We want our own heavy-lift hexacopter for power-line crews and mountain contractors, who now pay for helicopter time to move tools and fittings. It has to carry 35 kg, slung from one point under the middle. Their slings hook into an M8 lifting eye to DIN 580, and a crate 400 mm high and 500 mm wide must stand under the aircraft between its legs. With batteries but no load I want it under 70 kg, so that four people can lift it. Our chargers are for 52 V packs. Plan on 12 kW in hover and at least 8 minutes in the air fully loaded.

Crews fly from 4 m square pads, and drive there in a van with a bay 1.5 m square and 1.1 m high. One person should pack it down and change batteries without tools, and no battery may weigh over 15 kg. It works outdoors, in dust and light rain. A normal touchdown is 1 m/s, sometimes on a 5 degree slope. Now and then a pilot will drop it in level at 2 m/s with full load, and that shouldn't bend anything. If an arm gets damaged, it must come off without disturbing the other five.

We'll build about 60 a year. Parts should stay under 15,000 dollars a machine, batteries and electronics included, so watch tooling and costly materials. We have the usual drone maker's shop: printers, a composites bench, CNC machining, a router, sheet work and forming, plus electronics assembly. Outside firms do moulding, casting, plating, heat treatment and grinding for us.

## Design

**Lifting 98 kg from a 4 m pad**

I start with a budget of 55 kg for the aircraft and 35 kg for the load. Adding up the pieces in aluminium gives nearer 63 kg, an estimate until one is weighed, so I size everything on 98 kg. That is 961 N, or 160 N per rotor in hover.

The pad and the van pull against each other. A 1.2 m rotor on a 1.4 m radius would need 18% less ideal power, but it fills the pad from tip to tip. I take 980 mm rotors on a 1,150 mm radius. Neighbouring motors are then also 1,150 mm apart, which leaves 170 mm between tips, and the span is 2 x (1,150 + 490) = 3,280 mm.

I expect 285 N per rotor at 3,500 rpm for 12 N m, to be proved on a thrust stand. Six give 1,710 N, 1.8 times the weight. A 5.5 kW outrunner of 95 rpm/V, rated 7.5 N m and 15 N m at peak, drives each propeller directly. A reducer would add gears and bearings to save a motor that isn't large. Full thrust takes 12 N m x 367 rad/s = 4.4 kW. At 0.1 N m per amp that is about 120 A in the motor, which the 120 A controller just gives.

Stators, magnet rings and blades are bought, since 720 blades a year don't pay for a mould and balancing of our own. Each blade pulls about 4.4 kN at full speed. On its 12 mm bronze bush in a 14 mm root that is 4,400 / (12 x 14) = 26 MPa. The blades swing on 8 mm pins, so they fold back for the van.

**Arms that thrust holds shut**

Upright fold pins would also fit the van, but thrust then bends the joint across its pin, and any play lets the rotor nod. A pin above the tube leaves the latch to carry everything. I put the pin crosswise, 35 mm under the tube's axis, so that the arm folds down and thrust presses the joint faces together.

Full thrust makes 285 N x 0.635 m = 181 N m at the hinge. The faces meet from 45 mm above the pin, so they press with at most 4.0 kN, and the 8 mm pin sees 4,000 / (2 x 50) = 40 MPa in shear. The latch carries only the arm's weight, about 20 N m over 65 mm, or 310 N, and landing shocks. At 2 m/s those reach 4 x 2,920 / 97 = 120 m/s², or about 3.8 kN, for which latch and pins must still be worked out. It is a sprung rocker with a thumb pad. Two phenolic washers drag the fold with about 12 N m. If an arm slips from the hand they take 12 x π/2 = 19 J of its 23 J.

The arms are 40 x 1.5 mm tube. The worst bending is at the hub clamp's mouth: 285 N x 0.96 m / 1,683 mm³ = 163 MPa. Carbon tube and plate would be lighter, but cost more and need care wherever a pin or screw bears. The 70 kg limit leaves room for metal and the parts budget favours it, so tubes are sawn 7075 and hub plates are laser-cut 7075, 3 mm thick.

Six split clamps stand between the two hub plates. The upper plate has a hole over every clamp screw, so one arm's clamp can be loosened and the arm drawn out while the others stay gripped. Clamps, hinges and pods are milled from bar: at 360 sets a year, casting tools and the machining that would still follow don't suit the budget. The canopy is 1.6 mm ASA, vacuum formed on one tool, with 2 degrees of draft on its skirt.

**Legs as springs**

Without the skids, which stop at once, 97 kg come down. A level landing at 2 m/s then brings 194 J, or 48.5 J a leg. Stiff legs on 7 mm of foam would stop the aircraft at 29 g or more. I let the four struts bend instead. They splay 23 degrees and I estimate 88 N/mm at each foot, which gives √(2 x 88,000 x 48.5) = 2.9 kN and 33 mm of travel.

At the leg node's mouth the strut sees 2,920 N x sin 23° x 570 mm / 1,422 mm³ = 457 MPa, where 7075 yields at about 500. If the rotors no longer carry the weight, 238 N a leg, the force is 238 + √(238² + 2,920²) = 3.2 kN and the bending 496 MPa. The strut is 25 x 6 mm tube, tapered to 18 mm outside toward the foot, so that most of its length works and stores energy. It is bolted into its node and clamped at both ends, so a bent one can be changed. A cross tube and a tie rod 36 mm below it keep each pair of nodes from turning. The skids are 22 x 3 mm, since their ends touch first on a slope.

The legs put the arms' axis 845 mm above the ground. A folded arm then hangs with its tip light 107 mm clear of the floor.

**Batteries, cargo and wiring**

One 22 kg battery breaks the 15 kg limit, so there are two 14-cell packs of 30 Ah and 11 kg each, in parallel. They slide in from nose and tail onto shrouded sockets, behind doors with captive thumb screws. The sling's eye screws into a milled beam on the cross tubes, so cargo doesn't hang on the box's floor.

At 13.5 kW in hover the packs give 260 A, through two pairs of 25 mm² feeds to copper bus plates in the hub. Each arm's leads run inside its tube, bundled in a braided sleeve across the hinge, with loose turns beyond it for the fold. Bolted lugs and plugs let an arm's leads come off at the hub. The packs carry their own switches; there is no contactor in the airframe.

**Building and servicing**

The cross frame comes first, bonded and pinned, then the box, struts and skids. The hub's lower plate goes on with clamp bases and bus plates, then the walls. Each arm is finished on the bench, slid into the hub and clamped, and its leads are connected. The hub board, upper plate, flight controller and canopy follow, then propellers and packs. With the canopy and the flight controller's tray off, the upper plate's 130 mm hatch lets a key in to the screws of every arm's lugs, the plus ones through holes in the hub board. For the other bus screws the board comes out by the same hatch.

**Check against the brief**

- 35 kg payload: to be tested; the estimated thrust is 1.8 times the weight.
- Under 70 kg: met by estimate, about 63 kg; over my own budget of 55.
- 52 V: met, 14 x 3.7 = 51.8 V.
- 12 kW hover: missed by estimate, to be tested. Ideal rotor power at 98 kg is already 8.9 kW, so blades, motors and controllers together would need 74%; at 66% it takes 13.5 kW. Will the buyer accept that, or pay for 1,110 mm rotors (13.5 x 980 / 1,110 = 11.9 kW, too close to promise) on arms 130 mm longer, with taller legs, since a folded arm has only 107 mm to spare?
- 8 minutes: to be tested. At 66% hover takes 13.5 kW, and 80% of 3.12 kWh lasts 11 minutes.
- 4 m pad: met, 3.28 m.
- Van bay: met, about 1.33 m across and 975 mm high when folded.
- Crate: met. The eye is 538 mm up, and the struts are about 650 mm apart at 400 mm height.
- M8 eye: met, rated 140 kg for the 35.
- Battery mass: met, 11 kg.
- Packing and battery change by one person without tools: latches, blades and doors work by hand; to be tried.
- 1 m/s on a slope: I estimate 370 to 450 MPa in the skids, which yield at about 500. Such landings repeat, so fatigue must be worked out; to be drop tested.
- 2 m/s, level, full load: missed on ground that grips, and on any once lift is gone. Where the skids slide, the struts stay about 7% under yield, with their axial load added, while the rotors carry the weight; without lift they reach 496 + 8 = 504 MPa and need a stronger section. On rough concrete they can't spread, and I estimate 550 MPa in cross tubes with 1.5 mm walls, which would bend. So the walls are 3 mm: even if the tubes take the whole blow, and more load for being stiffer, that leaves 550 x √(464 / 753) = 432 MPa. The struts' 7% holds for 1.5 mm walls. With 3 mm ones, struts and lower plate must still be worked out, on either ground. Cross tubes, struts and lower plate are inspected after such a landing.
- One arm alone: met. The other five stay clamped and plugged in. The plus lugs lie under the hub board, and lifting it out would take off every plug on it, the other five arms' included. So it has 14 mm holes over the six plus screws, which pass their heads and 11.8 mm lock washers, and it stays in.
- Dust and light rain: the controller case has a gasket and the tip light an O-ring, and the motors drain through their cooling holes; to be tested. The battery box has no seals, and needs them if water reaches its contacts.
- 60 a year: suits bar, tube and sheet work with one forming tool.
- 15,000 dollars: not costed; a priced parts list is due before release. Aluminium stock, bought blades and motor sets, and the single forming tool serve it.

Three risks stay open. The fold's friction fades and its nut must be reset. A slack arm falls with its full 23 J, but the hinge's stop bears only 13, so the washers must keep at least 10 / (π/2) = 6.4 N m; a wear test must set when the nut is due. The stop button works only on the ground and is safe to reach only while the blades are still; once they turn, the radio's kill switch does that job. And I haven't shown that the aircraft keeps its heading with one rotor lost. It could fall on someone, so the flight controller is to stop the rotor opposite the lost one and land level without holding its heading, on the other four at 961 / 4 = 240 N each. That must still be proved on a tether.

**Grounded until one rotor may fail**

Six things hold up release: the landing on four rotors, to be proved on a tether; stronger struts and the lower plate, to be worked out with the 3 mm cross tubes; the latch in a hard landing; the skids' fatigue; the parts' cost; and the fold's wear test. The hover power waits for the buyer. The model that follows has neither the larger rotors nor the stronger struts, nor any change that lower plate, latch or skids may turn out to need.

design.py (build123d, millimetres) builds the pieces and their assembly, and ends with product, the parts list, where each made piece names the folder of its shop programs. Its other words: bodies: what moves as one, the first standing still; joins: how the copies of a body hold; joints: a tree, each at 0 in the pose drawn; stops: copies that meet at the end of a range; springs: their two ends; cables: drawn only; order: each copy with the way it comes from, and how far; show: about six seconds of the product at work; carries: the load of its use; yearly: how many are made in a year; spec: the ratings, loads, sizes and flows of such a product; drives: what moves each axis; tools: tool points with their payload; balances: it walks, flies, swims or balances. Part 1 of 4:

FILE: design.py
"""Heavy-lift hexacopter: six arms that fold down, direct-drive rotors with folding blades, a battery box on skids."""

import math
from functools import cache

from build123d import *


# ---------------------------------------------------------------- Layout. Heights count from the arms' axis; the nose looks to -y.
ARM_Z = 845  # above the floor
ARM_ANGLES = range(0, 360, 60)
HINGE_R = 515
MOTOR_R = 1150
ROTOR_ANGLES = (-2, 64, 93, 45, 60, 87)
BLADE_SWINGS = {7: 12}
TUBE_D, TUBE_WALL = 40, 1.5
PIN_LEAD, LEAD_IN, WIDE_LEAD = 0.3, 0.5, 1  # chamfers that lead pins, tubes, and cables or seals in
PRESS = 0.04  # on the diameter
END_PLAY = 0.5  # a tube that pins or screws place stops this short of its seat
PLAY = 0.1  # of a pin in its hole
SPLIT = 0.5  # each half of a clamp stops this short of the tube's axis
DOWEL_D, TIGHT = 4, 0.02  # a dowel's hole is reamed this much under size
DOWEL_HOLE = DOWEL_D - TIGHT
PITCH = {3: 0.5, 4: 0.7, 5: 0.8, 6: 1, 8: 1.25}  # ISO 261 coarse
CLEAR = {3: 3.4, 4: 4.5, 5: 5.5, 6: 6.6}  # ISO 273 medium
SINK = 2.24  # ISO 10642 head over thread

# ---------------------------------------------------------------- Hub
HUB_A = 195  # centre to the outside of each wall face
WALL_T, WALL_BEND, WALL_TOP, WALL_SEAM = 2, 2, 49, 0.25
WALL_SCREW_Z = 4
PLATE_T = 3
PLATE_A = HUB_A - WALL_T - 0.4
PLATE_IN = 30  # the inner face of each plate
PLATE_OUT = PLATE_IN + PLATE_T
HATCH_D, WINDOW_D, WINDOW_R = 130, 40, 98  # the hatch passes the hub board, and a key to every bus screw
CLAMP_R, CLAMP_L, CLAMP_W = 160, 60, 64  # root clamp
CLAMP_SADDLE, CLAMP_SPINE, CLAMP_FILLET = 14, 16, 5.5
CLAMP_SCREWS, DECK_SCREWS = ([(x, y) for x in (-23, 23) for y in (-across, across)] for across in (25.5, 12))  # cap to base; upper plate to cap
CLAMP_WELL, CLAMP_WELL_DEEP, DECK_THREAD = 9.5, 6, 8.5  # the upper plate has a hole over each clamp screw, so that one arm comes out alone
ROOT_KEY_L, DOG_L = 12, 3  # the dog point screw that clocks the arm
COLLAR_D, COLLAR_L, COLLAR_SPIGOT_D, COLLAR_SPIGOT_L, COLLAR_BEVEL = 52, 6, 45, 4, 2
COLLAR_HOLE = COLLAR_SPIGOT_D + 0.8
POST_W, POST_Y, POST_THREAD = 12, 55, 10
POST_R = HUB_A - WALL_T - POST_W / 2
POSTS = [(0, -POST_R), (0, POST_R)] + [(x, y) for x in (-POST_R, POST_R) for y in (-POST_Y, POST_Y)]
STANDOFF_D, STANDOFF_R, STANDOFF_ANGLES = 10, 108, (30, 150, 210, 330)
BUTTON_AT, BUTTON_HOLE = (28, 0), 16.2  # x and z in the tail
AERIALS, AERIAL_HOLE = [(-28, -13), (-28, 13)], 6.5  # SMA bulkhead

# ---------------------------------------------------------------- Canopy
CANOPY_T, CANOPY_DRAFT = 1.6, 2
CANOPY_A = HUB_A + 3  # at the rim
RIM_Z, HOOD_RIM_Z, HOOD_RIM_X = 40, 47, 126
TRIM_D, TRIM_OFF = 20, 5  # the cutter that trims the hood's rim, and its distance from the skirt
CROWN = (97, 57)  # height in the middle and at the nose
HOOD_EDGE = (155, 48, 126, 94, 58)  # y where it meets the rim; x in the middle and there; z in the middle and there
SHOULDER_EDGE = (114, 138, 193, 77, 55)
HOOD_STEP, SHOULDER_STEP = (3.5, 6), (2.5, 4)  # across and down
SHOULDER_BULGE, FLANK_SLOPE, WAIST = 2.5, 0.37, 30
CANOPY_SCREW_Y, CANOPY_SCREW_Z = 85, 44
CLINCH_HOLE, CLINCH_NOTCH = 4.2, 9  # M3 self-clinching nut, and its way past the upper plate
SEAL_T, SEAL_SPACER_D, SEAL_SPACER_T = 2, 6, 0.8  # the canopy's screws clamp through spacers, not through the foam

# ---------------------------------------------------------------- Power and avionics
BUS_T = 6
PLUS_D, PLUS_Z, PLUS_LUG = 80, 0, (30, 7)  # lug: along and across each arm
MINUS_D, MINUS_BORE, MINUS_Z, MINUS_LUG = 144, 104, -15, (62, -7)
MINUS_R = (MINUS_D + MINUS_BORE) / 4
PLUS_POSTS = [(30, -9), (-30, 9)]
MINUS_POST_ANGLES, MINUS_FEED_ANGLES = (30, 90, 210, 270), (330, 150)
PLUS_FEEDS = [(0, -14), (0, 14)]
FEED_D, FEED_CORE = 9, 7  # 25 mm2 silicone lead
FEED_HOLE, FEED_REACH, FEED_TURNS = 12, 14, (180, 0, 234, 54)  # each feed's lug comes up through its bus plate and lies this way
PLUS_SUPPLY, MINUS_SUPPLY, SUPPLY_TURN = (-24, -23), (-61, -13), 222  # the lugs of the hub board's supply A; those of B lie opposite
FUSE_SIZE, FUSE_R = (45, 14, 14), 118
FEED_GROMMET, LEAD_GROMMET, TIGHT_GROMMET, WIRE_GROMMET = (20, 15, 25), (12, 8, 16), (8, 3, 11), (5, 2, 7)  # hole, bore, flange
GROMMET_HOLE, SMALL_GROMMET_HOLE, LEAD_HOLE = FEED_GROMMET[0], LEAD_GROMMET[0], 8
BOARD_T, BOARD_D, BOARD_Z, BOARD_HOLE, BOARD_WAY = 1.6, 116, 20, 3.2, 14  # each arm's plus screw and its washer pass a way, so that the board stays in
BOARD_POST_R, BOARD_POST_ANGLES = 46, (95, 155, 275, 335)
RIM_SOCKETS = {"supply a": 210, "supply b": 30, "stop": 78, "camera": 318}  # angles; each arm has its own socket too
TOP_SOCKETS = {"servo": (42, 0), "power a": (-42, -6), "power b": (-42, 6), "link": (8, 42)}
PLUG_Z = BOARD_Z + BOARD_T + 2.5
POWER_D, PHASE_D, SIGNAL_D, COAX_D, LOOM_D = 6.5, 5, 2.5, 1.5, 15  # over the insulation, and over the braid round an arm's leads
# On four dampers of 0.9 N/mm the steel tray and flight controller bounce at 14 Hz and rock at 20 to 22; the rotors turn at 34 to 58 in flight
DAMPER_D, DAMPER_H, DAMPER_XY = 15, 15, 54
DAMPER_HOLE, DAMPER_WALL, DAMPER_SEAT_D = 8, 1.2, 11
TRAY_T, TRAY_W, TRAY_L, TRAY_WINDOW, TRAY_WINDOW_X = 3, 146, 126, (22, 70), 39
TRAY_Z = PLATE_OUT + DAMPER_H
PILOT_SIZE, LINK_SIZE, RECEIVER_SIZE = (94, 44, 28), (60, 44, 16), (40, 26, 10)
LINK_Y, RECEIVER_Y = 125, -125
SOCKET_DEEP = 3
PILOT_SOCKETS = [(x, side) for side in (-1, 1) for x in (-28, -14, 0, 14, 28)]
LINK_SOCKETS, RECEIVER_SOCKETS = [(x, -1) for x in (-20, -10, 0, 10, 20)], [(0, 1), (10, 1)]
SENSOR_SIZE, SENSOR_WINDOW = (42, 70, 12), (28, 56)

# ---------------------------------------------------------------- Camera and satellite antenna
CAMERA_D, CAMERA_H, CAMERA_Y, CAMERA_SCREW_X = 50, 38, -155, 17
MAST_X, MAST_Y, MAST_D, MAST_WALL, MAST_TOP = 220, 70, 8, 1.5, 116
PUCK_D, PUCK_H, PUCK_SOCKET = 72, 24, 10
FOOT_H, FOOT_FLANGE, FOOT_W, FOOT_SCREW_Y = 12, 5, 14, 15
MAST_LEAD_Z = -20

# ---------------------------------------------------------------- Arm hinge. Origin: the joint face, on the tube's axis.
HINGE_L, RING_L, HINGE_SEAT, HINGE_WAY = 58, 30, 8, 34
SLEEVE_D, FLANGE_W, FLANGE_T, BELLY_W, BELLY_Z, HINGE_FILLET = 47, 62, 7, 30, -24, 7.5
FOLD_Z, FOLD_PIN_D, FOLD_RANGE = -35, 8, 90
LUG_R, LUG_TOP, LUG_ROUND, LUG_FOOT, LUG_FILLET = 9, 8, 5, 19, 5.5
STOP_FROM, STOP_TO, STOP_L = 10, 16, 7  # the face of the tongue's nose, down from the pin, and its length: nose and bushes bear a blow of 13 J
LAND_Z, RELIEF = 10, 0.3  # the halves meet only above this height, far from the pin
TONGUE_W, BUSH_D, BUSH_L = 14, 10, 8
# The nut draws the fork's cheeks onto two friction washers until the fold drags 12 N m (2.9 kN on the washers).
# That takes 19 of the 23 J of an arm that slips from the hand, and keeps a folded arm down
FRICTION_D, FRICTION_T = 18, 1.5
FORK_GAP = TONGUE_W + 2 * FRICTION_T + PLAY
FOLD_SHIM = (FOLD_PIN_D, 14, 1)  # DIN 988, under the pin's head, so that its shoulder ends inside the cheek and doesn't stop the nut
FOLD_WASHER = (6.4, 14, 1.5, 1.8)  # DIN 6796 M6: bore, outside, thickness, and height as pressed from 2
CAP_L, CAP_T, CAP_FILLET, CAP_SPOT = 27.5, 6, 4.2, 8
CAP_X = HINGE_L - CAP_L / 2
CAP_SCREWS = [(x, y) for x in (-7, 7) for y in (-27, 27)]
LATCH_X, LATCH_Z, LATCH_PIN_D, LATCH_W, LATCH_RANGE = 13, 30, 5, 20, 16
EAR_R, EAR_FLOOR, EAR_GAP = 6, 24, LATCH_W + 0.4
HOOK_NOSE, LATCH_BACK, PAD_X, PAD_Z, PAD_L = -25, 39, 33, 49, 9
HOOK_TIP, HOOK_ROOF, HOOK_FILLET, TOE_X, TOE_L = 2.5, 4, 2.6, -11, 3  # from the pivot
HOOK_PLAY, HOOK_UNDERCUT, HOOK_LEAD = 0.05, 4, 3  # the arm's weight draws the hook shut over its last 4 degrees, and can't pry it in the 3 before
LATCH_HOLE = 5.2  # the latch floats on its pin, and so shuts on halves that come out 0.06 long
SPRING_X, SPRING_D, SPRING_WIRE, SPRING_POCKET = 23, 7, 0.9, 8
SPRING_FOOT, SPRING_HEAD, SPRING_FREE, SPRING_COILS = 22.5, 40, 24, 8
INNER_TUBE_X = CLAMP_R - CLAMP_L / 2
INNER_TUBE_L = HINGE_R - HINGE_SEAT - INNER_TUBE_X

# ---------------------------------------------------------------- Pod. Origin: where the motor's axis meets the tube's.
POD_BACK, POD_SEAT, POD_LIGHT, POD_NECK, POD_NOSE = -58, 30, 34, 46, 54
POD_W, POD_NOSE_D, POD_WAY, LIGHT_BORE = 48, 46, 32, 38
DECK_Z, DECK_T, DECK_D, DECK_W, DECK_FILLET = 24, 9, 84, 74, 5.5
KEEL_BACK, KEEL_FRONT, KEEL_W, KEEL_Z, KEEL_FILLET, KEEL_ROUND = -36, 24, 40, -36, 7.5, 6
KEEL_SCREW_X, KEEL_SCREW_Z, KEEL_GRIP = (-22, 10), -29.5, 20
SLIT_W, SLIT_SAW, SLIT_IN, SLIT_END = 3, 80, 8, 4  # the saw's diameter, how far it dips into the bore, and where its centre stops
DIMPLE_X, DIMPLE_Z, DIMPLE_D, DIMPLE_DEEP = (-25, 0, 25), 6, 11, 1.5
LOCATE_X, LENS_SCREW_X, LOCATE_HOLE, LENS_SCREW_DEEP = (-46, 12.5), 43, 3.2, 3.3  # the second locating screw stands between the front two dimples
OUTER_TUBE_X = HINGE_R + HINGE_SEAT
OUTER_TUBE_L = MOTOR_R + POD_SEAT - END_PLAY - OUTER_TUBE_X
LENS_D, LENS_L, LENS_BORE, LENS_CUP, LENS_ROUND = 44, 14, 26, 5, 9
FLUTES, FLUTE_D, FLUTE_DEEP, FLUTE_SLOPE = 12, 5, 1.5, 45
LENS_SPIGOT_D, LENS_SPIGOT_L = LIGHT_BORE - 0.2, POD_NOSE - POD_LIGHT - BOARD_T
O_RING_BORE, O_RING_CORD, O_RING_AT, GROOVE_D, GROOVE_W = 35, 1.5, 15.5, 35.6, 2  # the ring seals inboard of the screws
LIGHT_D, LIGHT_FLATS, LENS_LUG = 37, 32, 1.2  # two lugs on the lens key the board by its flats

# ---------------------------------------------------------------- Controller case
CASE_BACK, CASE_FRONT, CASE_W, CASE_Z, CASE_FLOOR, CASE_TOP = -180, -68, 52, 14, 24, 46
CASE_L, NECK_L = CASE_FRONT - CASE_BACK, POD_BACK - CASE_FRONT
NECK_TOP, CHANNEL_W, CHANNEL_Z = 38, 32, 31  # the neck stays under the rotor, and its channel leaves the phase leads room to flex
CASE_X = CASE_BACK + CASE_L / 2
CASE_WALL, CASE_ROUND, CASE_BOSS, CASE_FILLET = 3, 5, 14, 4.2
CASE_THREAD, PLATE_THREAD, BEARER_THREAD, CARGO_THREAD = 7, 9, 12, 16  # depths
CASE_SCREWS = [(x, y) for x in (-47.5, 47.5) for y in (-17.5, 17.5)]
CASE_DOWEL_D, CASE_DOWEL_L, CASE_DOWEL_Y, CASE_DOWEL_Z, CASE_DOWEL_DEEP = 3, 12, 20, 19, 7
CASE_WAY_X, CASE_WAY_D, WAY_SLEEVE = -165, 18, (15, 22, 7)  # sleeve: bore, collar, length
PHASE_Y, PHASE_Z, PHASE_HOLE, PHASE_SLEEVE_L = (-7.5, 0, 7.5), 36.5, 6.4, 5
STRAP_L, STRAP_T, STRAP_EAR, STRAP_W, STRAP_SCREW_Y, STRAP_FILLET = 10, 2.5, 5, 65, 28.5, 3.2
STRAP_X = CASE_BACK + CASE_ROUND + STRAP_L
GASKET_T, GASKET_SQUEEZED, LID_STOP_D = 1, 0.8, 6  # the lid stands on a stop round each screw
LID_Z = CASE_TOP + GASKET_SQUEEZED
LID_T, LID_BEVEL, LID_HOLLOW = 5.5, 4, 3
LID_PAD, LID_PAD_H, LID_PAD_X = (32, 34), 1.5, -24
ESC_X, ESC_SIZE, ESC_BASE_T, ESC_TOP, ESC_POWER_X, ESC_PHASE_X = -120, (66, 42), 4, 42, -135, -88
ESC_SCREWS, ESC_THREAD = [(ESC_X + s * 28, s * 17) for s in (-1, 1)], 6

# ---------------------------------------------------------------- Motor
MOTOR_D = 115
BASE_FOOT_D, BASE_CONE_Z, BASE_TOP, BASE_BEVEL = 96, 31, 40, 2
MOTOR_PCD, MOTOR_SCREW_ANGLES, MOTOR_THREAD = 70, (60, 120, 240, 300), 9
TROUGH_IN, TROUGH_OUT, TROUGH_Z, TROUGH_NOTCH = 80, 106, 33, 22
VENT_D, VENT_R, VENTS, CORE_HOLE_D, CORE_HOLE_R = 8, 46.5, 12, 14, 25.5
STATOR_D, STATOR_BORE, STATOR_Z, STATOR_H, STATOR_SHOULDER_D, SLOTS = 104, 72, 46, 18, 78, 36
SLOT_W, SLOT_FROM, SLOT_TO, SLOT_MOUTH, END_TURNS, LEAD_BLOCK = 4, 41, 50, 1.5, 4, (9, 20, 9)
RING_Z, RING_TOP, RING_BORE, MAGNET_T, MAGNETS = 41, 69, 110.6, 2.8, 42
BEARING_BORE, BEARING_D, BEARING_W, BEARING_LAND = 15, 32, 9, 28  # 6002-2RS C3
JOURNAL_D = BEARING_BORE + 0.005  # k5, the bearings' only press fit: it takes 4 of their 11 to 25 microns of clearance
LOW_BEARING_Z, TOP_BEARING_Z, BASE_LIP_Z = 30, 55, 66
SEAT_PLAY = 0.02  # on the diameter: the upper bearing is bonded under its lip, the lower one slides on its spring
WAVE_BORE, WAVE_D, WAVE_T, WAVE_H = 26.4, 31.6, 0.4, 1.6  # the wave spring that preloads both bearings, at its working height
PILOT_TOP = LOW_BEARING_Z - WAVE_H
SHAFT_END = LOW_BEARING_Z + 0.4  # short, so that the retainer clamps both inner rings and their spacer
SHAFT_PRESS, BOND_GAP = 0.07, 0.05  # on the diameter; stator and magnet ring are bonded with retaining compound good for 180 C
STATOR_SEAT_D = STATOR_BORE - BOND_GAP  # a press here would close the bearing's seat inside it
STATOR_KEY_D, STATOR_KEY_L, STATOR_KEY_OUT, STATOR_KEY_Z = 3, 8, 1.5, 52  # a dowel in the stator's keyway clocks it and takes its torque
BELL_SPIGOT_Z, BELL_SPIGOT_BORE, BELL_RIM_Z, BELL_UNDER_Z, BELL_CONE_Z, BELL_TOP, BELL_PAD_D = 65, 106, 74, 73, 79, 82, 50
FAN_WAYS, FAN_W, FAN_TOP = 12, 14, 72  # channels under the bell fling the air out over the magnet ring
SHAFT_HUB_D, SHAFT_HEAD_D, SHAFT_HEAD_T, SHAFT_THREAD = 19, 24, 3, 14
RETAINER_D, RETAINER_T = 19.5, 4.5  # the spacer has the same diameter

# ---------------------------------------------------------------- Propeller
PIVOT_R, LOBE_R, PROP_BAR_W, PROP_WAIST, PROP_PLATE_T = 38, 16, 26, 20, 6
PROP_PCD, PROP_SCREW_ANGLES, PLATE_SCREW_X = 36, (60, 120, 240, 300), 11
ROOT_R, ROOT_T, ROOT_NECK, WASHER_T, WASHER_D = 16, 14, 17, 0.5, 28
ROOT_BUSH_D, ROOT_BUSH_PLAY = 12, 0.06  # a bronze bush, moulded into the root and reamed
BLADE_FLOAT = 0.7  # between the upper washer and the plate: scatter and swelling of root and washers take 0.45 at most
PROP_GAP = ROOT_T + 2 * WASHER_T + BLADE_FLOAT
# Three disc springs in series, each pressed from 0.9: 130 N and 0.5 N m of friction, and 95 to 155 N over all that scatter
DISC_BORE, DISC_D, DISC_T, DISC_H, DISCS, DISC_POCKET = 8.2, 16, 0.4, 0.65, 3, 16.5
DISC_POCKET_DEEP = DISCS * DISC_H - BLADE_FLOAT
BLOCK_L, BLOCK_W = 43, 18
BLADE_PIN_D, BLADE_PIN_HEAD_D, BLADE_PIN_HEAD_T, BLADE_PIN_IN_PLATE = 8, 13, 2, 3.5
BLADE_PIN_L = PROP_PLATE_T + PROP_GAP + BLADE_PIN_IN_PLATE
BLADE_DRAFT, BLADE_PARTING = 1, 0.5
# From the pivot: x; y of the leading and trailing edge; their z; thickness; height of the edges; camber. Diameter 980, pitch 400.
# The blades are a propeller maker's: one solid shot of carbon-filled nylon, balanced in pairs.
# At 3500 rpm each pulls 4.4 kN: 26 MPa on the bush's seat and 54 at its edge, where the nylon bears 170 damp and 110 damp and warm
BLADE_ROWS = [(ROOT_NECK, ROOT_R, -ROOT_R, BLADE_PARTING - ROOT_T / 2, BLADE_PARTING - ROOT_T / 2, ROOT_T, ROOT_T, 0),
              (40, 18, -27, 0, -9, 12, 5, 0.5),
              (68, 22, -42, 6, -16, 11, 1.6, 1.8),
              (102, 26, -49, 8, -19, 10.5, 1, 2.4),
              (142, 25, -43, 7.5, -14.5, 9.5, 1, 2.2),
              (202, 23, -34, 5.5, -9, 8.5, 1, 1.7),
              (292, 21, -25, 2.5, -6.3, 6.2, 1, 1.2),
              (382, 19, -18, 0.3, -5.2, 4, 1, 1),
              (432, 17, -13, -0.8, -4.8, 2.8, 1, 0.8),
              (452, 12, -8, -1.7, -4.2, 2, 1, 0.4)]
ROW_STEP = 20
AEROFOIL = [(0.15, 0.22), (0.3, 0.46), (0.5, 0.78), (0.73, 1), (0.87, 0.88), (0.96, 0.52)]  # from the trailing edge: share of the chord, of the thickness
BLOCK_CORNER = (BLOCK_L / 2 - PIVOT_R, BLOCK_W / 2)
BLADE_RANGE = math.degrees(math.atan2(*BLOCK_CORNER[::-1]) - math.asin(ROOT_R / math.hypot(*BLOCK_CORNER)))

# ---------------------------------------------------------------- Landing gear
LEG_D, LEG_WALL, SPLAY, LEG_Y = 22, 3, 23, 95  # the wall is the cross tubes': they bend most where the skids can't spread
# The struts are the landing springs, for a touchdown at 2 m/s with full payload. The flight controller comes down at 1 m/s at most.
STRUT_D, STRUT_WALL, STRUT_NECK_D = 25, 6, 18
STRUT_LAND, STRUT_FLARE = 5, 15  # the full diameter stands out of node and tee, and the neck widens again for the tee's clamp
SKID_X, SKID_L, SLEEVE_FOAM_D, SLEEVE_FOAM_L, PLUG_D, PLUG_T = 500, 750, 36, 225, 28, 5
SKID_WALL = 3  # the overhanging ends take a touchdown on a slope
SKID_Z = SLEEVE_FOAM_D / 2 - ARM_Z
SIN, COS, TAN = (f(math.radians(SPLAY)) for f in (math.sin, math.cos, math.tan))
LEG_L = (-PLATE_OUT - SKID_Z) / COS
LEG_X = SKID_X - LEG_L * SIN  # where a strut's axis meets the lower plate
BOSS_D, BOSS_L, BOSS_LUG, BOSS_LUG_W, BOSS_FILLET = 30, 35, 25, 17, 4.2
SLEEVE_ROUND = 12  # on the backs of tees and nodes
BOSS_SAW, BOSS_SAW_IN, BOSS_SAW_DOWN = 50, 5, 10
BOSS_SCREW_Y, BOSS_SCREW_DOWN = 20, 9
SOCKET_SIZE, SOCKET_T, SOCKET_SEAT, SOCKET_WAY = (52, 42), 19, 12, 8
SOCKET_SCREWS, SOCKET_THREAD = [(x, y) for x in (-14, 14) for y in (-15, 15)], 9
TEE_L, TEE_TOP, TEE_SEAT = 50, 15, 14
STRUT_L = LEG_L - SOCKET_SEAT - TEE_SEAT
CROSS_Z, TIE_DROP, TIE_D, TIE_WALL = -256, 36, 12, 2
TIE_PIN_D = 5  # it bears the tie rod's pull in that landing without the glue
CROSS_DOWN = (-PLATE_OUT - CROSS_Z) / COS  # along the strut
CROSS_X = LEG_X + CROSS_DOWN * SIN
NODE_UP, NODE_DOWN, NODE_PIN_Z, NODE_WEB = 30, 50, -18, 3
CROSS_FACE, CROSS_SEAT, CROSS_PIN, TIE_FACE, TIE_SEAT, TIE_PIN = 41, 21, 31, 28, 4, 17  # inward from the strut's axis at the cross tube
CROSS_L, TIE_L = (2 * (CROSS_X - seat - END_PLAY) for seat in (CROSS_SEAT, TIE_SEAT))
WIRE_DOWN, WIRE_HOLE, WIRE_PANEL = 440, WIRE_GROMMET[0], 6  # where the receiver's aerial leaves a strut, on the side that a landing doesn't stretch

# ---------------------------------------------------------------- Battery box
BOX_W, BOX_TOP, BOX_BOTTOM, PANEL_T = 330, -78, -241, 2
BOX_L = 450
BOX_IN = BOX_TOP - BOX_BOTTOM - 2 * PANEL_T
BOX_Z, FLOOR_Z = (BOX_TOP + BOX_BOTTOM) / 2, BOX_BOTTOM + PANEL_T
CORNER_X, CORNER_Y = BOX_W / 2 - PANEL_T - POST_W / 2, BOX_L / 2 - PANEL_T - POST_W / 2
CORNERS = [(x, y) for x in (-CORNER_X, CORNER_X) for y in (-CORNER_Y, CORNER_Y)]
DOOR_SCREW_Z, SIDE_SCREW_Z = (-52, 45), (-35, 60)  # from the box's middle
DOOR_TABS, SIDE_TABS, TAB_L, TAB_PLAY = (-122, -55, 55, 122), (-160, -55, 55, 160), 38, 0.2
BEARER_X, BEARER_L, BEARER_T, BEAM_T, BEARER_SCREW_Y = 145, 270, 12, 20, (-122, 0, 122)
BEARER_H, BEARER_WINDOW, BEARER_WINDOW_Y = 2 * (BOX_BOTTOM - CROSS_Z), (62, 16), 45
PACK_SIZE, PACK_GAP, PACK_RIB, PACK_BELLY = (260, 181, 128), 36, 6, 3  # 14 cells, 30 Ah
PACK_LEAD, GRIP_SIZE, GRIP_D, GRIP_Z = 3, (120, 40, 60), 14, 85  # its tapered nose, and the well of its handle
GUIDE_L, GUIDE_W, GUIDE_H, GUIDE_PLAY, GUIDE_FUNNEL = 444, 20, 13, 0.5, 60  # bevelled ends gather the pack from the whole doorway
PACK_SOCKET_SIZE, PACK_SOCKET_X, PACK_SOCKET_SCREWS = (100, 28, 50), 27, (-42, 42)
SHROUD_D, SHROUD_L, SHROUD_LIP, CONTACT_D, WELL_PLAY = 16, 24, 5, 11, 0.5  # the aircraft's contacts are sleeves, each a lip's depth inside its own shroud
PACK_PIN_D, PACK_PIN_L, PACK_PIN_Z, PACK_PIN_SUNK = 8, 30, 25, 3  # the pack's pins stand in wells, short of its face
STATUS_SIZE, STATUS_PINS, STATUS_PIN = (18, 12, 10), (-4.5, -1.5, 1.5, 4.5), (1.5, 6)  # CAN pair, ground and seating contact, which mate last
PACK_BUTTON_D, PACK_BUTTON_Z = 16, 30
CONTACT_SIZE, CONTACT_Z, CONTACT_WAY, CONTACT_DEEP = (12, 20, 26), 20, 7.5, 15  # the screw terminal behind each sleeve
GLAND_HOLE, GLAND_Y = 16.2, 17  # M16
DOOR_PLAY, CAPTIVE_WELL = 0.5, 4.5  # a door's screws stay in its threads, and run free in the posts' wells
DOOR_T, PAD_SIZE, PAD_AT = 3, (40, 60, 8), (105, -25)  # a pad near each edge of a door holds its pack home
BRACKET_W, BRACKET_H, BRACKET_L, BRACKET_SCREW_X, BRACKET_SCREW_Y, BRACKET_SCREW_Z = 120, 37, 22, 44, 12, -12
RADAR_SIZE, RADAR_DROP = (110, 56, 30), 7
RADAR_LEAD, RADAR_HUB_LEAD = (156.5, -200), (38, -172)
STATUS_LEADS, STATUS_HUB_LEAD = [(-98, 14), (-84, 14)], (-91, 18)  # through the lid and the lower plate


# ================================================================ Common features
UP, DOWN = (Align.CENTER, Align.CENTER, Align.MIN), (Align.CENTER, Align.CENTER, Align.MAX)
X, Y, Z = Vector(1, 0, 0), Vector(0, 1, 0), Vector(0, 0, 1)


def polar(radius, angles):
    return [(radius * math.cos(math.radians(a)), radius * math.sin(math.radians(a))) for a in angles]


def about_hub(points):
    """Points given along and across one arm, for all six."""
    return [(x * c - y * s, x * s + y * c) for c, s in polar(1, ARM_ANGLES) for x, y in points]


def opposite(point):
    """A point, and the one across the centre from it."""
    return [point, (-point[0], -point[1])]


def facing(point, way):
    """A place whose z axis points that way."""
    return Location(Plane(point, z_dir=way))


def turned(profile):
    """The solid of revolution of (diameter, z) points about z."""
    with BuildPart() as body:
        with BuildSketch(Plane.XZ):
            Polygon(*[(d / 2, z) for d, z in profile], align=None)
        revolve(axis=Axis.Z)
    return body.part


def tap_drill(m):
    return round(m - PITCH[m] + 0.01, 1)


@cache
def tapped(m, depth):
    """A blind thread down from z = 0, drilled three pitches deeper."""
    core, deep = tap_drill(m), depth + 3 * PITCH[m]
    return turned([(0, 0), (m, 0), (m, -depth), (core, -depth), (core, -deep), (0, -deep - 0.3 * core)])


@cache
def drilled(d, depth):
    """A blind hole down from z = 0, with the drill's cone."""
    return turned([(0, 0), (d, 0), (d, -depth), (0, -depth - 0.3 * d)])


@cache
def bore(d, depth, lead=LEAD_IN):
    """A flat-bottomed bore down from z = 0, with its lead-in."""
    return turned([(0, 0), (d + 2 * lead, 0), (d, -lead), (d, -depth), (0, -depth)])


@cache
def reamed(d, depth):
    """A blind hole for a dowel, down from z = 0, drilled 1 deeper than it is reamed."""
    core = round(d - 0.2, 1)
    return turned([(0, 0), (d + 2 * PIN_LEAD, 0), (d, -PIN_LEAD), (d, -depth), (core, -depth), (core, -depth - 1), (0, -depth - 1 - 0.3 * core)])


def corners_at(sketch, points, within=1.0):
    return [v for v in sketch.vertices() if any(math.dist((v.X, v.Y), p) < within for p in points)]


def tube(d, wall, length):
    with BuildPart() as piece:
        with BuildSketch(Plane.YZ):
            Circle(d / 2)
            Circle(d / 2 - wall, mode=Mode.SUBTRACT)
        extrude(amount=length)
    return piece.part


# ================================================================ Hub
MINUS_FEEDS = polar(MINUS_R, MINUS_FEED_ANGLES)
FEEDS = PLUS_FEEDS + MINUS_FEEDS
FEED_SCREWS = [(x + u, y + v) for (x, y), (u, v) in zip(FEEDS, polar(FEED_REACH, FEED_TURNS))]
PLUS_THREADS = {6: about_hub([PLUS_LUG]) + FEED_SCREWS[:2], 4: opposite(PLUS_SUPPLY)}
MINUS_THREADS = {6: about_hub([MINUS_LUG]) + FEED_SCREWS[2:], 4: opposite(MINUS_SUPPLY)}
MINUS_POSTS = polar(MINUS_R, MINUS_POST_ANGLES)
BOARD_POSTS = polar(BOARD_POST_R, BOARD_POST_ANGLES)
STANDOFFS = polar(STANDOFF_R, STANDOFF_ANGLES)
ROOT_SCREWS, ROOT_DECK_SCREWS, ROOT_KEYS = (about_hub([(CLAMP_R + x, y) for x, y in points]) for points in (CLAMP_SCREWS, DECK_SCREWS, [(0, 0)]))
LEG_TOPS = [(x, y) for x in (LEG_X, -LEG_X) for y in (-LEG_Y, LEG_Y)]
LEG_SCREWS = [(x + u, y + v) for x, y in LEG_TOPS for u, v in SOCKET_SCREWS]
CAMERA_SCREWS = [(x, CAMERA_Y) for x in (-CAMERA_SCREW_X, CAMERA_SCREW_X)]
CANOPY_SCREWS = [(side, y) for side in (1, -1) for y in (-CANOPY_SCREW_Y, CANOPY_SCREW_Y)]
DAMPERS = [(x, y) for x in (-DAMPER_XY, DAMPER_XY) for y in (-DAMPER_XY, DAMPER_XY)]


def hub_outline(apothem, radius):
    """A hexagon with a face to each arm, and its nose and tail corners cut off."""
    side, nose = (apothem * math.tan(math.radians(a)) for a in (30, 15))
    half = [(apothem, -side), (apothem, side), (nose, apothem), (-nose, apothem)]
    with BuildSketch() as outline:
        Polygon(*half, *[(-x, -y) for x, y in half], align=None)
        fillet(outline.vertices(), radius)
    return outline.sketch


def hub_plate(pattern):
    with BuildPart() as plate:
        extrude(hub_outline(PLATE_A, 4), amount=PLATE_T)
        for d, points in [(CLEAR[4], POSTS + STANDOFFS), *pattern]:
            with Locations(*points):
                Hole(d / 2)
    return plate.part


def make_lower_plate():
    return hub_plate([(CLEAR[5], ROOT_SCREWS), (CLEAR[4], LEG_SCREWS + PLUS_POSTS + MINUS_POSTS), (CLEAR[3], BOARD_POSTS + CAMERA_SCREWS), (GROMMET_HOLE, FEEDS),
                      (SMALL_GROMMET_HOLE, [RADAR_HUB_LEAD, STATUS_HUB_LEAD]), (LEAD_HOLE, [(0, CAMERA_Y), LEG_TOPS[0]])])


def make_upper_plate():
    return hub_plate([(CLEAR[5], ROOT_DECK_SCREWS), (CLAMP_WELL, ROOT_SCREWS), (CLEAR[6], ROOT_KEYS), (DAMPER_HOLE, DAMPERS), (HATCH_D, [(0, 0)]),
                      (WINDOW_D, polar(WINDOW_R, ARM_ANGLES)), (CLINCH_NOTCH, [(side * PLATE_A, y) for side, y in CANOPY_SCREWS])])


def clamp_half(screw_hole, foot):
    """Two saddles on a spine, from that height up; the plate lies on top."""
    with BuildPart() as half:
        with BuildSketch(Plane.XY.offset(foot)):
            Rectangle(CLAMP_L, CLAMP_W)
            with Locations((0, CLAMP_W / 2), (0, -CLAMP_W / 2)):
                RectangleRounded(CLAMP_L - 2 * CLAMP_SADDLE, CLAMP_W - CLAMP_SPINE, CLAMP_FILLET, mode=Mode.SUBTRACT)
        extrude(amount=PLATE_IN - foot)
        with Locations(facing(X * CLAMP_L / 2, X)):
            add(bore(TUBE_D, CLAMP_L), mode=Mode.SUBTRACT)
        with Locations(*CLAMP_SCREWS):
            Hole(screw_hole / 2)
    return half.part


def make_root_base():
    return clamp_half(5, SPLIT)


def make_root_cap():
    """Seats on the base on one side, which keeps the arm upright, and pinches the tube on the other."""
    with BuildPart() as cap:
        add(clamp_half(CLEAR[5], -SPLIT))
        with Locations(Z * SPLIT):
            Box(CLAMP_L, CLAMP_W, PLATE_IN, align=(Align.CENTER, Align.MIN, Align.MAX), mode=Mode.SUBTRACT)
        with Locations(*[(x, y, PLATE_IN) for x, y in CLAMP_SCREWS]):
            Hole(CLAMP_WELL / 2, CLAMP_WELL_DEEP)
        with Locations(*[(x, y, PLATE_IN) for x, y in DECK_SCREWS]):
            add(tapped(5, DECK_THREAD), mode=Mode.SUBTRACT)
        Hole(6 / 2)
    return cap.part


def square_post(length, along_x, along_y):
    """A square bar about z, with M4 in both ends and M3 across at those heights."""
    with BuildPart() as post:
        Box(POST_W, POST_W, length)
        with Locations(facing(Z * length / 2, Z), facing(Z * -length / 2, -Z)):
            add(tapped(4, POST_THREAD), mode=Mode.SUBTRACT)
        with Locations(*[facing(Z * z, X) for z in along_x], *[facing(Z * z, Y) for z in along_y]):
            Hole(3 / 2)
    return post.part


def make_wall_post():
    return square_post(2 * PLATE_IN, [WALL_SCREW_Z], [])


def make_standoff():
    with BuildPart() as standoff:
        Cylinder(STANDOFF_D / 2, 2 * PLATE_IN)
        chamfer(standoff.edges().filter_by(GeomType.CIRCLE), LEAD_IN)
        with Locations(facing(Z * PLATE_IN, Z), facing(Z * -PLATE_IN, -Z)):
            add(tapped(4, POST_THREAD), mode=Mode.SUBTRACT)
    return standoff.part


# Holes of a wall as it stands at the tail: the angle of the face, the place along it (anticlockwise), z, diameter.
WALL_HOLES = [*[(a, 0, 0, COLLAR_HOLE) for a in (0, 60, 120, 180)], *[(a, s, WALL_SCREW_Z, CLEAR[3]) for a, s in ((0, POST_Y), (90, 0), (180, -POST_Y))],
              (0, CANOPY_SCREW_Y, CANOPY_SCREW_Z, CLINCH_HOLE), (180, -CANOPY_SCREW_Y, CANOPY_SCREW_Z, CLINCH_HOLE)]
TAIL_HOLES = [(90, -BUTTON_AT[0], BUTTON_AT[1], BUTTON_HOLE), *[(90, -x, z, AERIAL_HOLE) for x, z in AERIALS],
              (0, MAST_Y, MAST_LEAD_Z, SMALL_GROMMET_HOLE), (0, MAST_Y + FOOT_SCREW_Y, WALL_SCREW_Z, CLINCH_HOLE)]


def on_wall(angle, along, z, apothem=HUB_A):
    return Rot(0, 0, angle) * facing((apothem, along, z), X)


def wall(pattern):
    with BuildPart() as half:
        with BuildSketch(Plane.XY.offset(-PLATE_OUT)):
            add(hub_outline(HUB_A, WALL_BEND + WALL_T))
            add(hub_outline(HUB_A - WALL_T, WALL_BEND), mode=Mode.SUBTRACT)
        extrude(amount=PLATE_OUT + WALL_TOP)
        split(bisect_by=Plane(Y * WALL_SEAM, z_dir=Y))
        for angle, along, z, d in pattern:
            with Locations(on_wall(angle, along, z)):
                Hole(d / 2, 2 * WALL_T)
    return half.part


def make_nose_wall():
    return wall(WALL_HOLES)


def make_tail_wall():
    return wall(WALL_HOLES + TAIL_HOLES)


def make_root_collar():
    with BuildPart() as collar:
        Cylinder(COLLAR_D / 2, COLLAR_L, align=UP)
        chamfer(collar.edges().sort_by(Axis.Z)[-1], COLLAR_BEVEL)
        Cylinder(COLLAR_SPIGOT_D / 2, COLLAR_SPIGOT_L, align=DOWN)
        chamfer(collar.edges().sort_by(Axis.Z)[0], LEAD_IN)
        with Locations(Z * COLLAR_L):
            add(bore(TUBE_D + PLAY, COLLAR_L + COLLAR_SPIGOT_L), mode=Mode.SUBTRACT)
    return collar.part


def seam(edge, y):
    """x and z of a seam of the canopy at y: an hourglass from above, an arch from the side."""
    end, x_waist, x_end, z_waist, z_end = edge
    spread = (math.hypot(y, WAIST) - WAIST) / (math.hypot(end, WAIST) - WAIST)
    return x_waist + (x_end - x_waist) * spread, z_waist + (z_end - z_waist) * (y / end) ** 2


@cache
def canopy_body(inset, bottom):
    """The solid under the canopy's skin, or under its inside: a hood, two shoulders and two flanks on a drafted skirt."""
    drop, shift, reach = 0.97 * inset, 0.57 * inset, CANOPY_A + 6
    with BuildPart() as dome:
        for y in (reach * k / 10 for k in range(-10, 11)):
            hood, shoulder = (Vector(seam(edge, y)) - (shift, drop) for edge in (HOOD_EDGE, SHOULDER_EDGE))
            hood_foot, shoulder_foot = hood + (HOOD_STEP[0], -HOOD_STEP[1]), shoulder + (SHOULDER_STEP[0], -SHOULDER_STEP[1])
            flank = shoulder_foot + (80, -80 * FLANK_SLOPE)
            crown = CROWN[0] + (CROWN[1] - CROWN[0]) * (y / CANOPY_A) ** 2 - drop
            with BuildSketch(Plane.XZ.offset(-y)):
                with BuildLine():
                    Line(hood, hood_foot)
                    ThreePointArc(hood_foot, (hood_foot + shoulder) / 2 + (0, SHOULDER_BULGE), shoulder)
                    Polyline(shoulder, shoulder_foot, flank, (flank.X, -80))
                    mirror(about=Plane.YZ)
                    Line((flank.X, -80), (-flank.X, -80))
                    ThreePointArc((-hood.X, hood.Y), (0, crown), hood)
                make_face()
        loft()
        lean = math.tan(math.radians(CANOPY_DRAFT))
        with BuildSketch(Plane.XY.offset(bottom)):
            add(hub_outline(CANOPY_A - inset + (RIM_Z - bottom) * lean, 7 - inset))
        extrude(amount=CROWN[0] + 5 - bottom, taper=CANOPY_DRAFT, mode=Mode.INTERSECT)
    return dome.part


def beside_tail(x):
    """The point of the trimming cutter's path round the tail that has this x."""
    reach = CANOPY_A + TRIM_OFF
    return x, min(reach, (reach - abs(x) / 2) / math.cos(math.radians(30)))


TRIM_PATH = [beside_tail(side * x) for side in (-1, 1) for x in ((CANOPY_A + TRIM_OFF) * math.tan(math.radians(15)), HOOD_RIM_X - TRIM_OFF)[::side]]


def make_canopy():
    with BuildPart() as canopy:
        add(canopy_body(0, RIM_Z))
        add(canopy_body(CANOPY_T, RIM_Z - 10), mode=Mode.SUBTRACT)
        with BuildSketch(Plane.XY.offset(HOOD_RIM_Z)):
            Rectangle(2 * TRIM_PATH[-1][0], 3 * HUB_A)
            with Locations(*[(x, side * y) for x, y in (TRIM_PATH[0], TRIM_PATH[-1]) for side in (1, -1)]):
                Circle(TRIM_D / 2)
        extrude(amount=RIM_Z - HOOD_RIM_Z, mode=Mode.SUBTRACT)
        with Locations(*[facing((side * CANOPY_A, y, CANOPY_SCREW_Z), X * side) for side, y in CANOPY_SCREWS]):
            Hole(CLEAR[3] / 2, 4)
    return canopy.part


def make_canopy_seal():
    with BuildPart() as seal:
        with BuildSketch(Plane.XY.offset(RIM_Z + 0.5)):
            add(hub_outline(HUB_A + SEAL_T, WALL_BEND + WALL_T + SEAL_T))
            add(hub_outline(HUB_A, WALL_BEND + WALL_T), mode=Mode.SUBTRACT)
        extrude(amount=WALL_TOP - RIM_Z - 0.5)
        with Locations(*[facing((side * HUB_A, y, CANOPY_SCREW_Z), X * side) for side, y in CANOPY_SCREWS]):
            Hole(SEAL_SPACER_D / 2, 4)
    return seal.part


def bus_plate(d, inner, threads, posts, feeds):
    with BuildPart() as plate:
        Cylinder(d / 2, BUS_T, align=UP)
        for size, points in (*threads.items(), (CLEAR[4], posts), (FEED_HOLE, feeds), *([(inner, [(0, 0)])] if inner else [])):
            with Locations(*points):
                Hole(size / 2)
    return plate.part


def make_plus_bus():
    return bus_plate(PLUS_D, 0, PLUS_THREADS, PLUS_POSTS, PLUS_FEEDS)


def make_minus_bus():
    return bus_plate(MINUS_D, MINUS_BORE, MINUS_THREADS, MINUS_POSTS, MINUS_FEEDS)


def make_hub_board():
    with BuildPart() as board:
        Cylinder(BOARD_D / 2, BOARD_T, align=UP)
        with Locations(*BOARD_POSTS):
            Hole(BOARD_HOLE / 2)
        with Locations(*about_hub([PLUS_LUG])):
            Hole(BOARD_WAY / 2)
    return board.part


def make_tray():
    with BuildPart() as tray:
        with BuildSketch():
            RectangleRounded(TRAY_W, TRAY_L, TRAY_L / 2 - DAMPER_XY)
            with Locations((-TRAY_WINDOW_X, 0), (TRAY_WINDOW_X, 0)):
                RectangleRounded(*TRAY_WINDOW, 8, mode=Mode.SUBTRACT)
        extrude(amount=TRAY_T)
        with Locations(*DAMPERS):
            Hole(DAMPER_HOLE / 2)
    return tray.part

def make_mast_foot():
    reach = MAST_X - HUB_A
    with BuildPart() as foot:
        with BuildSketch() as plan:
            with Locations((-reach, 0)):
                Rectangle(FOOT_FLANGE, 2 * FOOT_SCREW_Y + FOOT_H, align=(Align.MIN, Align.CENTER))
                Rectangle(reach, FOOT_W, align=(Align.MIN, Align.CENTER))
            Circle(FOOT_W / 2)
            fillet(corners_at(plan, [(FOOT_FLANGE - reach, y * FOOT_W / 2) for y in (-1, 1)]), BOSS_FILLET)
        extrude(amount=FOOT_H / 2, both=True)
        with Locations(Z * FOOT_H / 2):
            add(bore(MAST_D + PLAY, FOOT_H), mode=Mode.SUBTRACT)
        with Locations(*[facing((-reach, y, 0), X) for y in (-FOOT_SCREW_Y, FOOT_SCREW_Y)]):
            Hole(CLEAR[3] / 2)
    return foot.part


MAST_Z = WALL_SCREW_Z - FOOT_H / 2


def make_mast():
    return tube(MAST_D, MAST_WALL, MAST_TOP - MAST_Z)


# ================================================================ Arm
INNER_TUBE_KEY, INNER_TUBE_DOWEL = (CLAMP_R - INNER_TUBE_X, HINGE_R - CAP_X - INNER_TUBE_X)
OUTER_TUBE_DOWEL = CAP_X - HINGE_SEAT
OUTER_TUBE_WAY, *OUTER_TUBE_LOCATE = (MOTOR_R + x - OUTER_TUBE_X for x in (CASE_WAY_X, *LOCATE_X))


def make_inner_tube():
    with BuildPart() as piece:
        add(tube(TUBE_D, TUBE_WALL, INNER_TUBE_L))
        with Locations((INNER_TUBE_KEY, 0, TUBE_D / 2), (INNER_TUBE_DOWEL, 0, -TUBE_D / 2)):
            Hole((DOWEL_D + PLAY) / 2, TUBE_D / 2)
    return piece.part


def make_outer_tube():
    with BuildPart() as piece:
        add(tube(TUBE_D, TUBE_WALL, OUTER_TUBE_L))
        for x, side, d in ((OUTER_TUBE_DOWEL, -1, DOWEL_D + PLAY), (OUTER_TUBE_WAY, 1, CASE_WAY_D)):
            with Locations((x, 0, side * TUBE_D / 2)):
                Hole(d / 2, TUBE_D / 2)
        with Locations(*[facing(X * x, Y) for x in OUTER_TUBE_LOCATE]):
            Hole(LOCATE_HOLE / 2)
    return piece.part


def tangent(point, centre, radius, hand):
    """Where a line from the point touches the circle; hand picks one of the two."""
    way = Vector(point) - Vector(centre)
    return Vector(centre) + way.normalized().rotate(Axis.Z, hand * math.degrees(math.acos(radius / way.length))) * radius


def hinge_half(width, nose):
    """A hinge half with its tube toward +x: a ring with latch ears, a trough for the cap, and a lug for the fold pin."""
    ring_r = SLEEVE_D / 2
    with BuildPart() as half:
        with BuildSketch(Plane.YZ) as section:
            Circle(ring_r)
            side = [(BELLY_W / 2, BELLY_Z), (FLANGE_W / 2, -FLANGE_T), (FLANGE_W / 2, -SPLIT)]
            Polygon(*side, *[(-y, z) for y, z in side[::-1]], align=None)
            Rectangle(BELLY_W, LATCH_Z + EAR_R, align=(Align.CENTER, Align.MIN))
            nooks = [(ring_r, -SPLIT), (BELLY_W / 2, math.sqrt(ring_r ** 2 - BELLY_W ** 2 / 4))]
            if width == BELLY_W:  # the flanks run on into the lug
                Rectangle(BELLY_W, -FOLD_Z, align=(Align.CENTER, Align.MAX))
                nooks.append((BELLY_W / 2, BELLY_Z))
            fillet(corners_at(section, [(s * y, z) for y, z in nooks for s in (-1, 1)]), HINGE_FILLET)
        extrude(amount=HINGE_L)
        with Locations((RING_L, 0, -SPLIT)):
            Box(HINGE_L, FLANGE_W, HINGE_L, align=(Align.MIN, Align.CENTER, Align.MIN), mode=Mode.SUBTRACT)
        with BuildSketch(Plane.XZ):  # the ears' outline
            with BuildLine():
                ends = (0, EAR_FLOOR + 5), (RING_L, EAR_FLOOR + 2)
                rise, fall = (tangent(p, (LATCH_X, LATCH_Z), EAR_R, hand) for p, hand in zip(ends, (-1, 1)))
                Polyline(fall, ends[1], (RING_L, HINGE_L), (0, HINGE_L), ends[0], rise)
                RadiusArc(rise, fall, EAR_R)
            make_face()
        extrude(amount=FLANGE_W / 2, both=True, mode=Mode.SUBTRACT)
        with Locations(Z * EAR_FLOOR):
            Box(2 * HINGE_L, EAR_GAP, HINGE_L, align=UP, mode=Mode.SUBTRACT)
        with BuildSketch(Plane.XZ) as lug:
            with BuildLine():
                flank, top = tangent((LUG_FOOT, BELLY_Z), (0, FOLD_Z), LUG_R, -1), FOLD_Z + LUG_TOP
                Polyline(flank, (LUG_FOOT, BELLY_Z), (RING_L, BELLY_Z), (RING_L, BELLY_Z + 1), (0, BELLY_Z + 1), (0, top), (LUG_ROUND - LUG_TOP, top))
                tip = RadiusArc((LUG_ROUND - LUG_TOP, top), (-LUG_TOP, top - LUG_ROUND), -LUG_ROUND)
                if nose:  # meets the fork's belly when the arm hangs straight down
                    face = FOLD_Z - BELLY_Z
                    heel = (face + STOP_L, FOLD_Z - STOP_TO)
                    chin = tangent(heel, (0, FOLD_Z), LUG_R, 1)
                    Polyline(tip @ 1, (face, FOLD_Z - STOP_FROM), (face, FOLD_Z - STOP_TO), heel, chin)
                else:
                    chin = (0, FOLD_Z - LUG_R)
                    Line(tip @ 1, (-LUG_TOP, FOLD_Z + LUG_TOP - LUG_R))
                    RadiusArc((-LUG_TOP, FOLD_Z + LUG_TOP - LUG_R), chin, -LUG_TOP)
                RadiusArc(chin, flank, -LUG_R)
            make_face()
            fillet(corners_at(lug, [(LUG_FOOT, BELLY_Z)], 0.1), LUG_FILLET)
        extrude(amount=width / 2, both=True)
        with BuildSketch(Plane.XZ):
            with Locations((0, BELLY_Z)):
                Rectangle(3 * HINGE_L, HINGE_L, align=(Align.CENTER, Align.MAX))
            add(lug.sketch_local, mode=Mode.SUBTRACT)
        extrude(amount=FLANGE_W / 2, both=True, mode=Mode.SUBTRACT)
        with Locations(facing(X * HINGE_L, X)):
            add(bore(TUBE_D, HINGE_L - HINGE_SEAT), mode=Mode.SUBTRACT)
        with Locations(facing((0, 0, 0), -X)):
            add(bore(HINGE_WAY, HINGE_SEAT + 1, WIDE_LEAD), mode=Mode.SUBTRACT)
        with Locations(Z * LAND_Z):
            Box(2 * RELIEF, FLANGE_W, LAND_Z - FOLD_Z - LUG_TOP, align=DOWN, mode=Mode.SUBTRACT)
        with Locations((CAP_X, 0, BELLY_Z)):  # for the dowel that clocks the tube
            Hole(DOWEL_HOLE / 2, TUBE_D / 2)
        with Locations(*[(CAP_X + x, y) for x, y in CAP_SCREWS]):
            Hole(4 / 2)
        with Locations(facing((LATCH_X, BELLY_W / 2, LATCH_Z), Y)):
            add(bore(LATCH_PIN_D - TIGHT, BELLY_W, PIN_LEAD), mode=Mode.SUBTRACT)
    return half.part


def make_hinge_fork():
    with BuildPart() as fork:
        add(hinge_half(BELLY_W, nose=False))
        with Locations(Z * BELLY_Z):
            Box(2 * HINGE_L, FORK_GAP, HINGE_L, align=DOWN, mode=Mode.SUBTRACT)
        with Locations(facing((0, BELLY_W / 2, FOLD_Z), Y)):
            add(bore(FOLD_PIN_D, BELLY_W, PIN_LEAD), mode=Mode.SUBTRACT)
    return fork.part


def make_hinge_tongue():
    with BuildPart() as tongue:
        add(hinge_half(TONGUE_W, nose=True))
        with Locations(facing((0, TONGUE_W / 2, FOLD_Z), Y)):
            add(bore(BUSH_D, TONGUE_W, PIN_LEAD), mode=Mode.SUBTRACT)
        with Locations((SPRING_X, 0, EAR_FLOOR)):
            Hole(SPRING_POCKET / 2, EAR_FLOOR - SPRING_FOOT)
    return tongue.part


def make_hinge_cap():
    with BuildPart() as cap:
        with BuildSketch(Plane.YZ) as section:
            Circle(SLEEVE_D / 2)
            Rectangle(FLANGE_W, 2 * CAP_T)
            split(bisect_by=Plane(Y * SPLIT, z_dir=Y))
            fillet(corners_at(section, [(s * math.sqrt(SLEEVE_D ** 2 / 4 - CAP_T ** 2), CAP_T) for s in (-1, 1)]), CAP_FILLET)
            Circle(TUBE_D / 2, mode=Mode.SUBTRACT)
        extrude(amount=CAP_L / 2, both=True)
        with BuildSketch(Plane.XY.offset(CAP_T)):  # seats for the screw heads
            with Locations(*[(x, y + math.copysign(CAP_SPOT / 2, y)) for x, y in CAP_SCREWS]):
                SlotCenterToCenter(CAP_SPOT, CAP_SPOT, rotation=90)
        extrude(amount=SLEEVE_D / 2, mode=Mode.SUBTRACT)
        with Locations(*CAP_SCREWS):
            Hole(CLEAR[4] / 2)
    return cap.part


def make_latch():
    """A rocker about its pivot: the hook drops behind the fork's pin, and the pad lifts it. Toe and heel stop it on the tongue."""
    floor, heel_x = EAR_FLOOR - LATCH_Z, RING_L - LATCH_X
    opened, undercut = math.radians(LATCH_RANGE), math.radians(HOOK_UNDERCUT)
    face = -2 * LATCH_X - (LATCH_PIN_D / 2 + HOOK_PLAY) / math.cos(undercut)  # level with the pins
    tip, crown = polar(-face * math.cos(undercut), (180 + HOOK_UNDERCUT + HOOK_LEAD, 180 + HOOK_UNDERCUT))  # equally far from the pivot
    heel = (heel_x, (floor + heel_x * math.sin(opened)) / math.cos(opened))
    nose, back, pad = HOOK_NOSE - LATCH_X, LATCH_BACK - LATCH_Z, (PAD_X - LATCH_X, PAD_Z - LATCH_Z)
    crest = [pad, (pad[0] - PAD_L, pad[1]), (TOE_X, back), (nose, back)]
    throat = [(face - HOOK_ROOF * math.tan(undercut), HOOK_ROOF), (TOE_X, HOOK_ROOF)]
    with BuildPart() as latch:
        with BuildSketch(Plane.XZ) as profile:
            Polygon((TOE_X, floor), (TOE_X + TOE_L, floor), (0, floor + 1), heel, (pad[0], heel[1] + 5), *crest, (nose, HOOK_ROOF),
                    (tip[0] - HOOK_TIP, tip[1]), tip, crown, *throat, align=None)
            for points, radius in ((throat, HOOK_FILLET), (crest[2:3], 20), (crest[:2] + crest[3:], 4)):
                fillet(corners_at(profile, points, 0.1), radius)
        extrude(amount=LATCH_W / 2, both=True)
        with Locations(facing(Y * LATCH_W / 2, Y)):
            add(bore(LATCH_HOLE, LATCH_W, PIN_LEAD), mode=Mode.SUBTRACT)
        with Locations((SPRING_X - LATCH_X, 0, SPRING_HEAD - LATCH_Z)):
            Cylinder(SPRING_POCKET / 2, SPRING_HEAD - EAR_FLOOR, align=DOWN, mode=Mode.SUBTRACT)
    return latch.part


def make_latch_spring():
    with BuildPart() as spring:
        Cylinder(SPRING_D / 2, SPRING_HEAD - SPRING_FOOT, align=UP)
        Hole(SPRING_D / 2 - SPRING_WIRE)
    return spring.part


# ================================================================ Pod
MOTOR_SCREWS = polar(MOTOR_PCD / 2, MOTOR_SCREW_ANGLES)
PROP_SCREWS = polar(PROP_PCD / 2, PROP_SCREW_ANGLES)
PILOT_D, PILOT_BORE = BEARING_D - PLAY, BEARING_LAND - 2
SLIT_Z = SLIT_IN - (TUBE_D + SLIT_SAW) / 2


def make_pod_housing():
    with BuildPart() as pod:
        with BuildSketch(Plane.YZ.offset(POD_BACK)):
            Circle(POD_W / 2)
            Rectangle(POD_W, DECK_Z, align=(Align.CENTER, Align.MIN))
        extrude(amount=POD_NECK - POD_BACK)
        with Locations(facing(X * POD_NECK, X)):
            Cylinder(POD_NOSE_D / 2, POD_NOSE - POD_NECK, align=UP)
        with BuildSketch(Plane.YZ.offset(KEEL_BACK)) as keel:  # the lugs of the slit clamp
            Circle(POD_W / 2)
            Rectangle(KEEL_W, -KEEL_Z, align=(Align.CENTER, Align.MAX))
            fillet(corners_at(keel, [(s * KEEL_W / 2, -math.sqrt(POD_W ** 2 - KEEL_W ** 2) / 2) for s in (-1, 1)]), KEEL_FILLET)
        extrude(amount=KEEL_FRONT - KEEL_BACK)
        chamfer(pod.edges().filter_by(Axis.Y).group_by(Axis.Z)[0], KEEL_ROUND)
        with BuildSketch(Plane.XY.offset(DECK_Z)) as deck:
            Circle(DECK_D / 2)
            Rectangle(DECK_D, DECK_W, mode=Mode.INTERSECT)
            Rectangle(2 * POD_NECK, POD_W)
            nook = math.sqrt(DECK_D ** 2 - POD_W ** 2) / 2
            fillet(corners_at(deck, [(u * nook, v * POD_W / 2) for u in (-1, 1) for v in (-1, 1)]), DECK_FILLET)
        extrude(amount=-DECK_T)
        with Locations(Z * DECK_Z):  # centres the motor and seats the spring under its bearings
            Cylinder(PILOT_D / 2, PILOT_TOP - DECK_Z, align=UP)
            chamfer(pod.edges().sort_by(Axis.Z)[-1], LEAD_IN)
            Cylinder(PILOT_BORE / 2, PILOT_TOP - DECK_Z, align=UP, mode=Mode.SUBTRACT)
        with Locations(facing(X * POD_BACK, -X)):
            add(bore(TUBE_D, POD_SEAT - POD_BACK), mode=Mode.SUBTRACT)
            Hole(POD_WAY / 2)
        with Locations(facing(X * POD_NOSE, X)):
            add(bore(LIGHT_BORE, POD_NOSE - POD_LIGHT, WIDE_LEAD), mode=Mode.SUBTRACT)
        with BuildSketch(Plane.XZ):
            SlotCenterPoint((POD_BACK, SLIT_Z), (SLIT_END, SLIT_Z), SLIT_SAW)
        extrude(amount=SLIT_W / 2, both=True, mode=Mode.SUBTRACT)
        with Locations(*MOTOR_SCREWS):
            Hole(CLEAR[5] / 2)
        with Locations(*[facing((x, 0, KEEL_SCREW_Z), Y) for x in KEEL_SCREW_X]):
            Hole(4 / 2)
            Cylinder(CLEAR[4] / 2, POD_W, align=UP, mode=Mode.SUBTRACT)
        with Locations(*[facing((x, s * KEEL_GRIP / 2, KEEL_SCREW_Z), Y * s) for x in KEEL_SCREW_X for s in (-1, 1)]):
            Cylinder(CAP_SPOT / 2, POD_W, align=UP, mode=Mode.SUBTRACT)
        with Locations(*[facing((x, s * POD_W / 2, DIMPLE_Z), Y * s) for x in DIMPLE_X for s in (-1, 1)]):
            Hole(DIMPLE_D / 2, DIMPLE_DEEP)
        with Locations(*[facing(X * x, Y) for x in (*LOCATE_X, LENS_SCREW_X)]):
            Hole(3 / 2)
        with Locations(*[facing((POD_BACK, y, CASE_DOWEL_Z), -X) for y in (-CASE_DOWEL_Y, CASE_DOWEL_Y)]):
            add(reamed(CASE_DOWEL_D - TIGHT, CASE_DOWEL_DEEP), mode=Mode.SUBTRACT)
    return pod.part


FLUTE = Pos(LENS_D / 2 - LENS_ROUND, 0, LENS_L - LENS_ROUND) * Rot(0, FLUTE_SLOPE, 0) * Pos(0, 0, LENS_ROUND - FLUTE_DEEP + FLUTE_D / 2)  # x down its axis
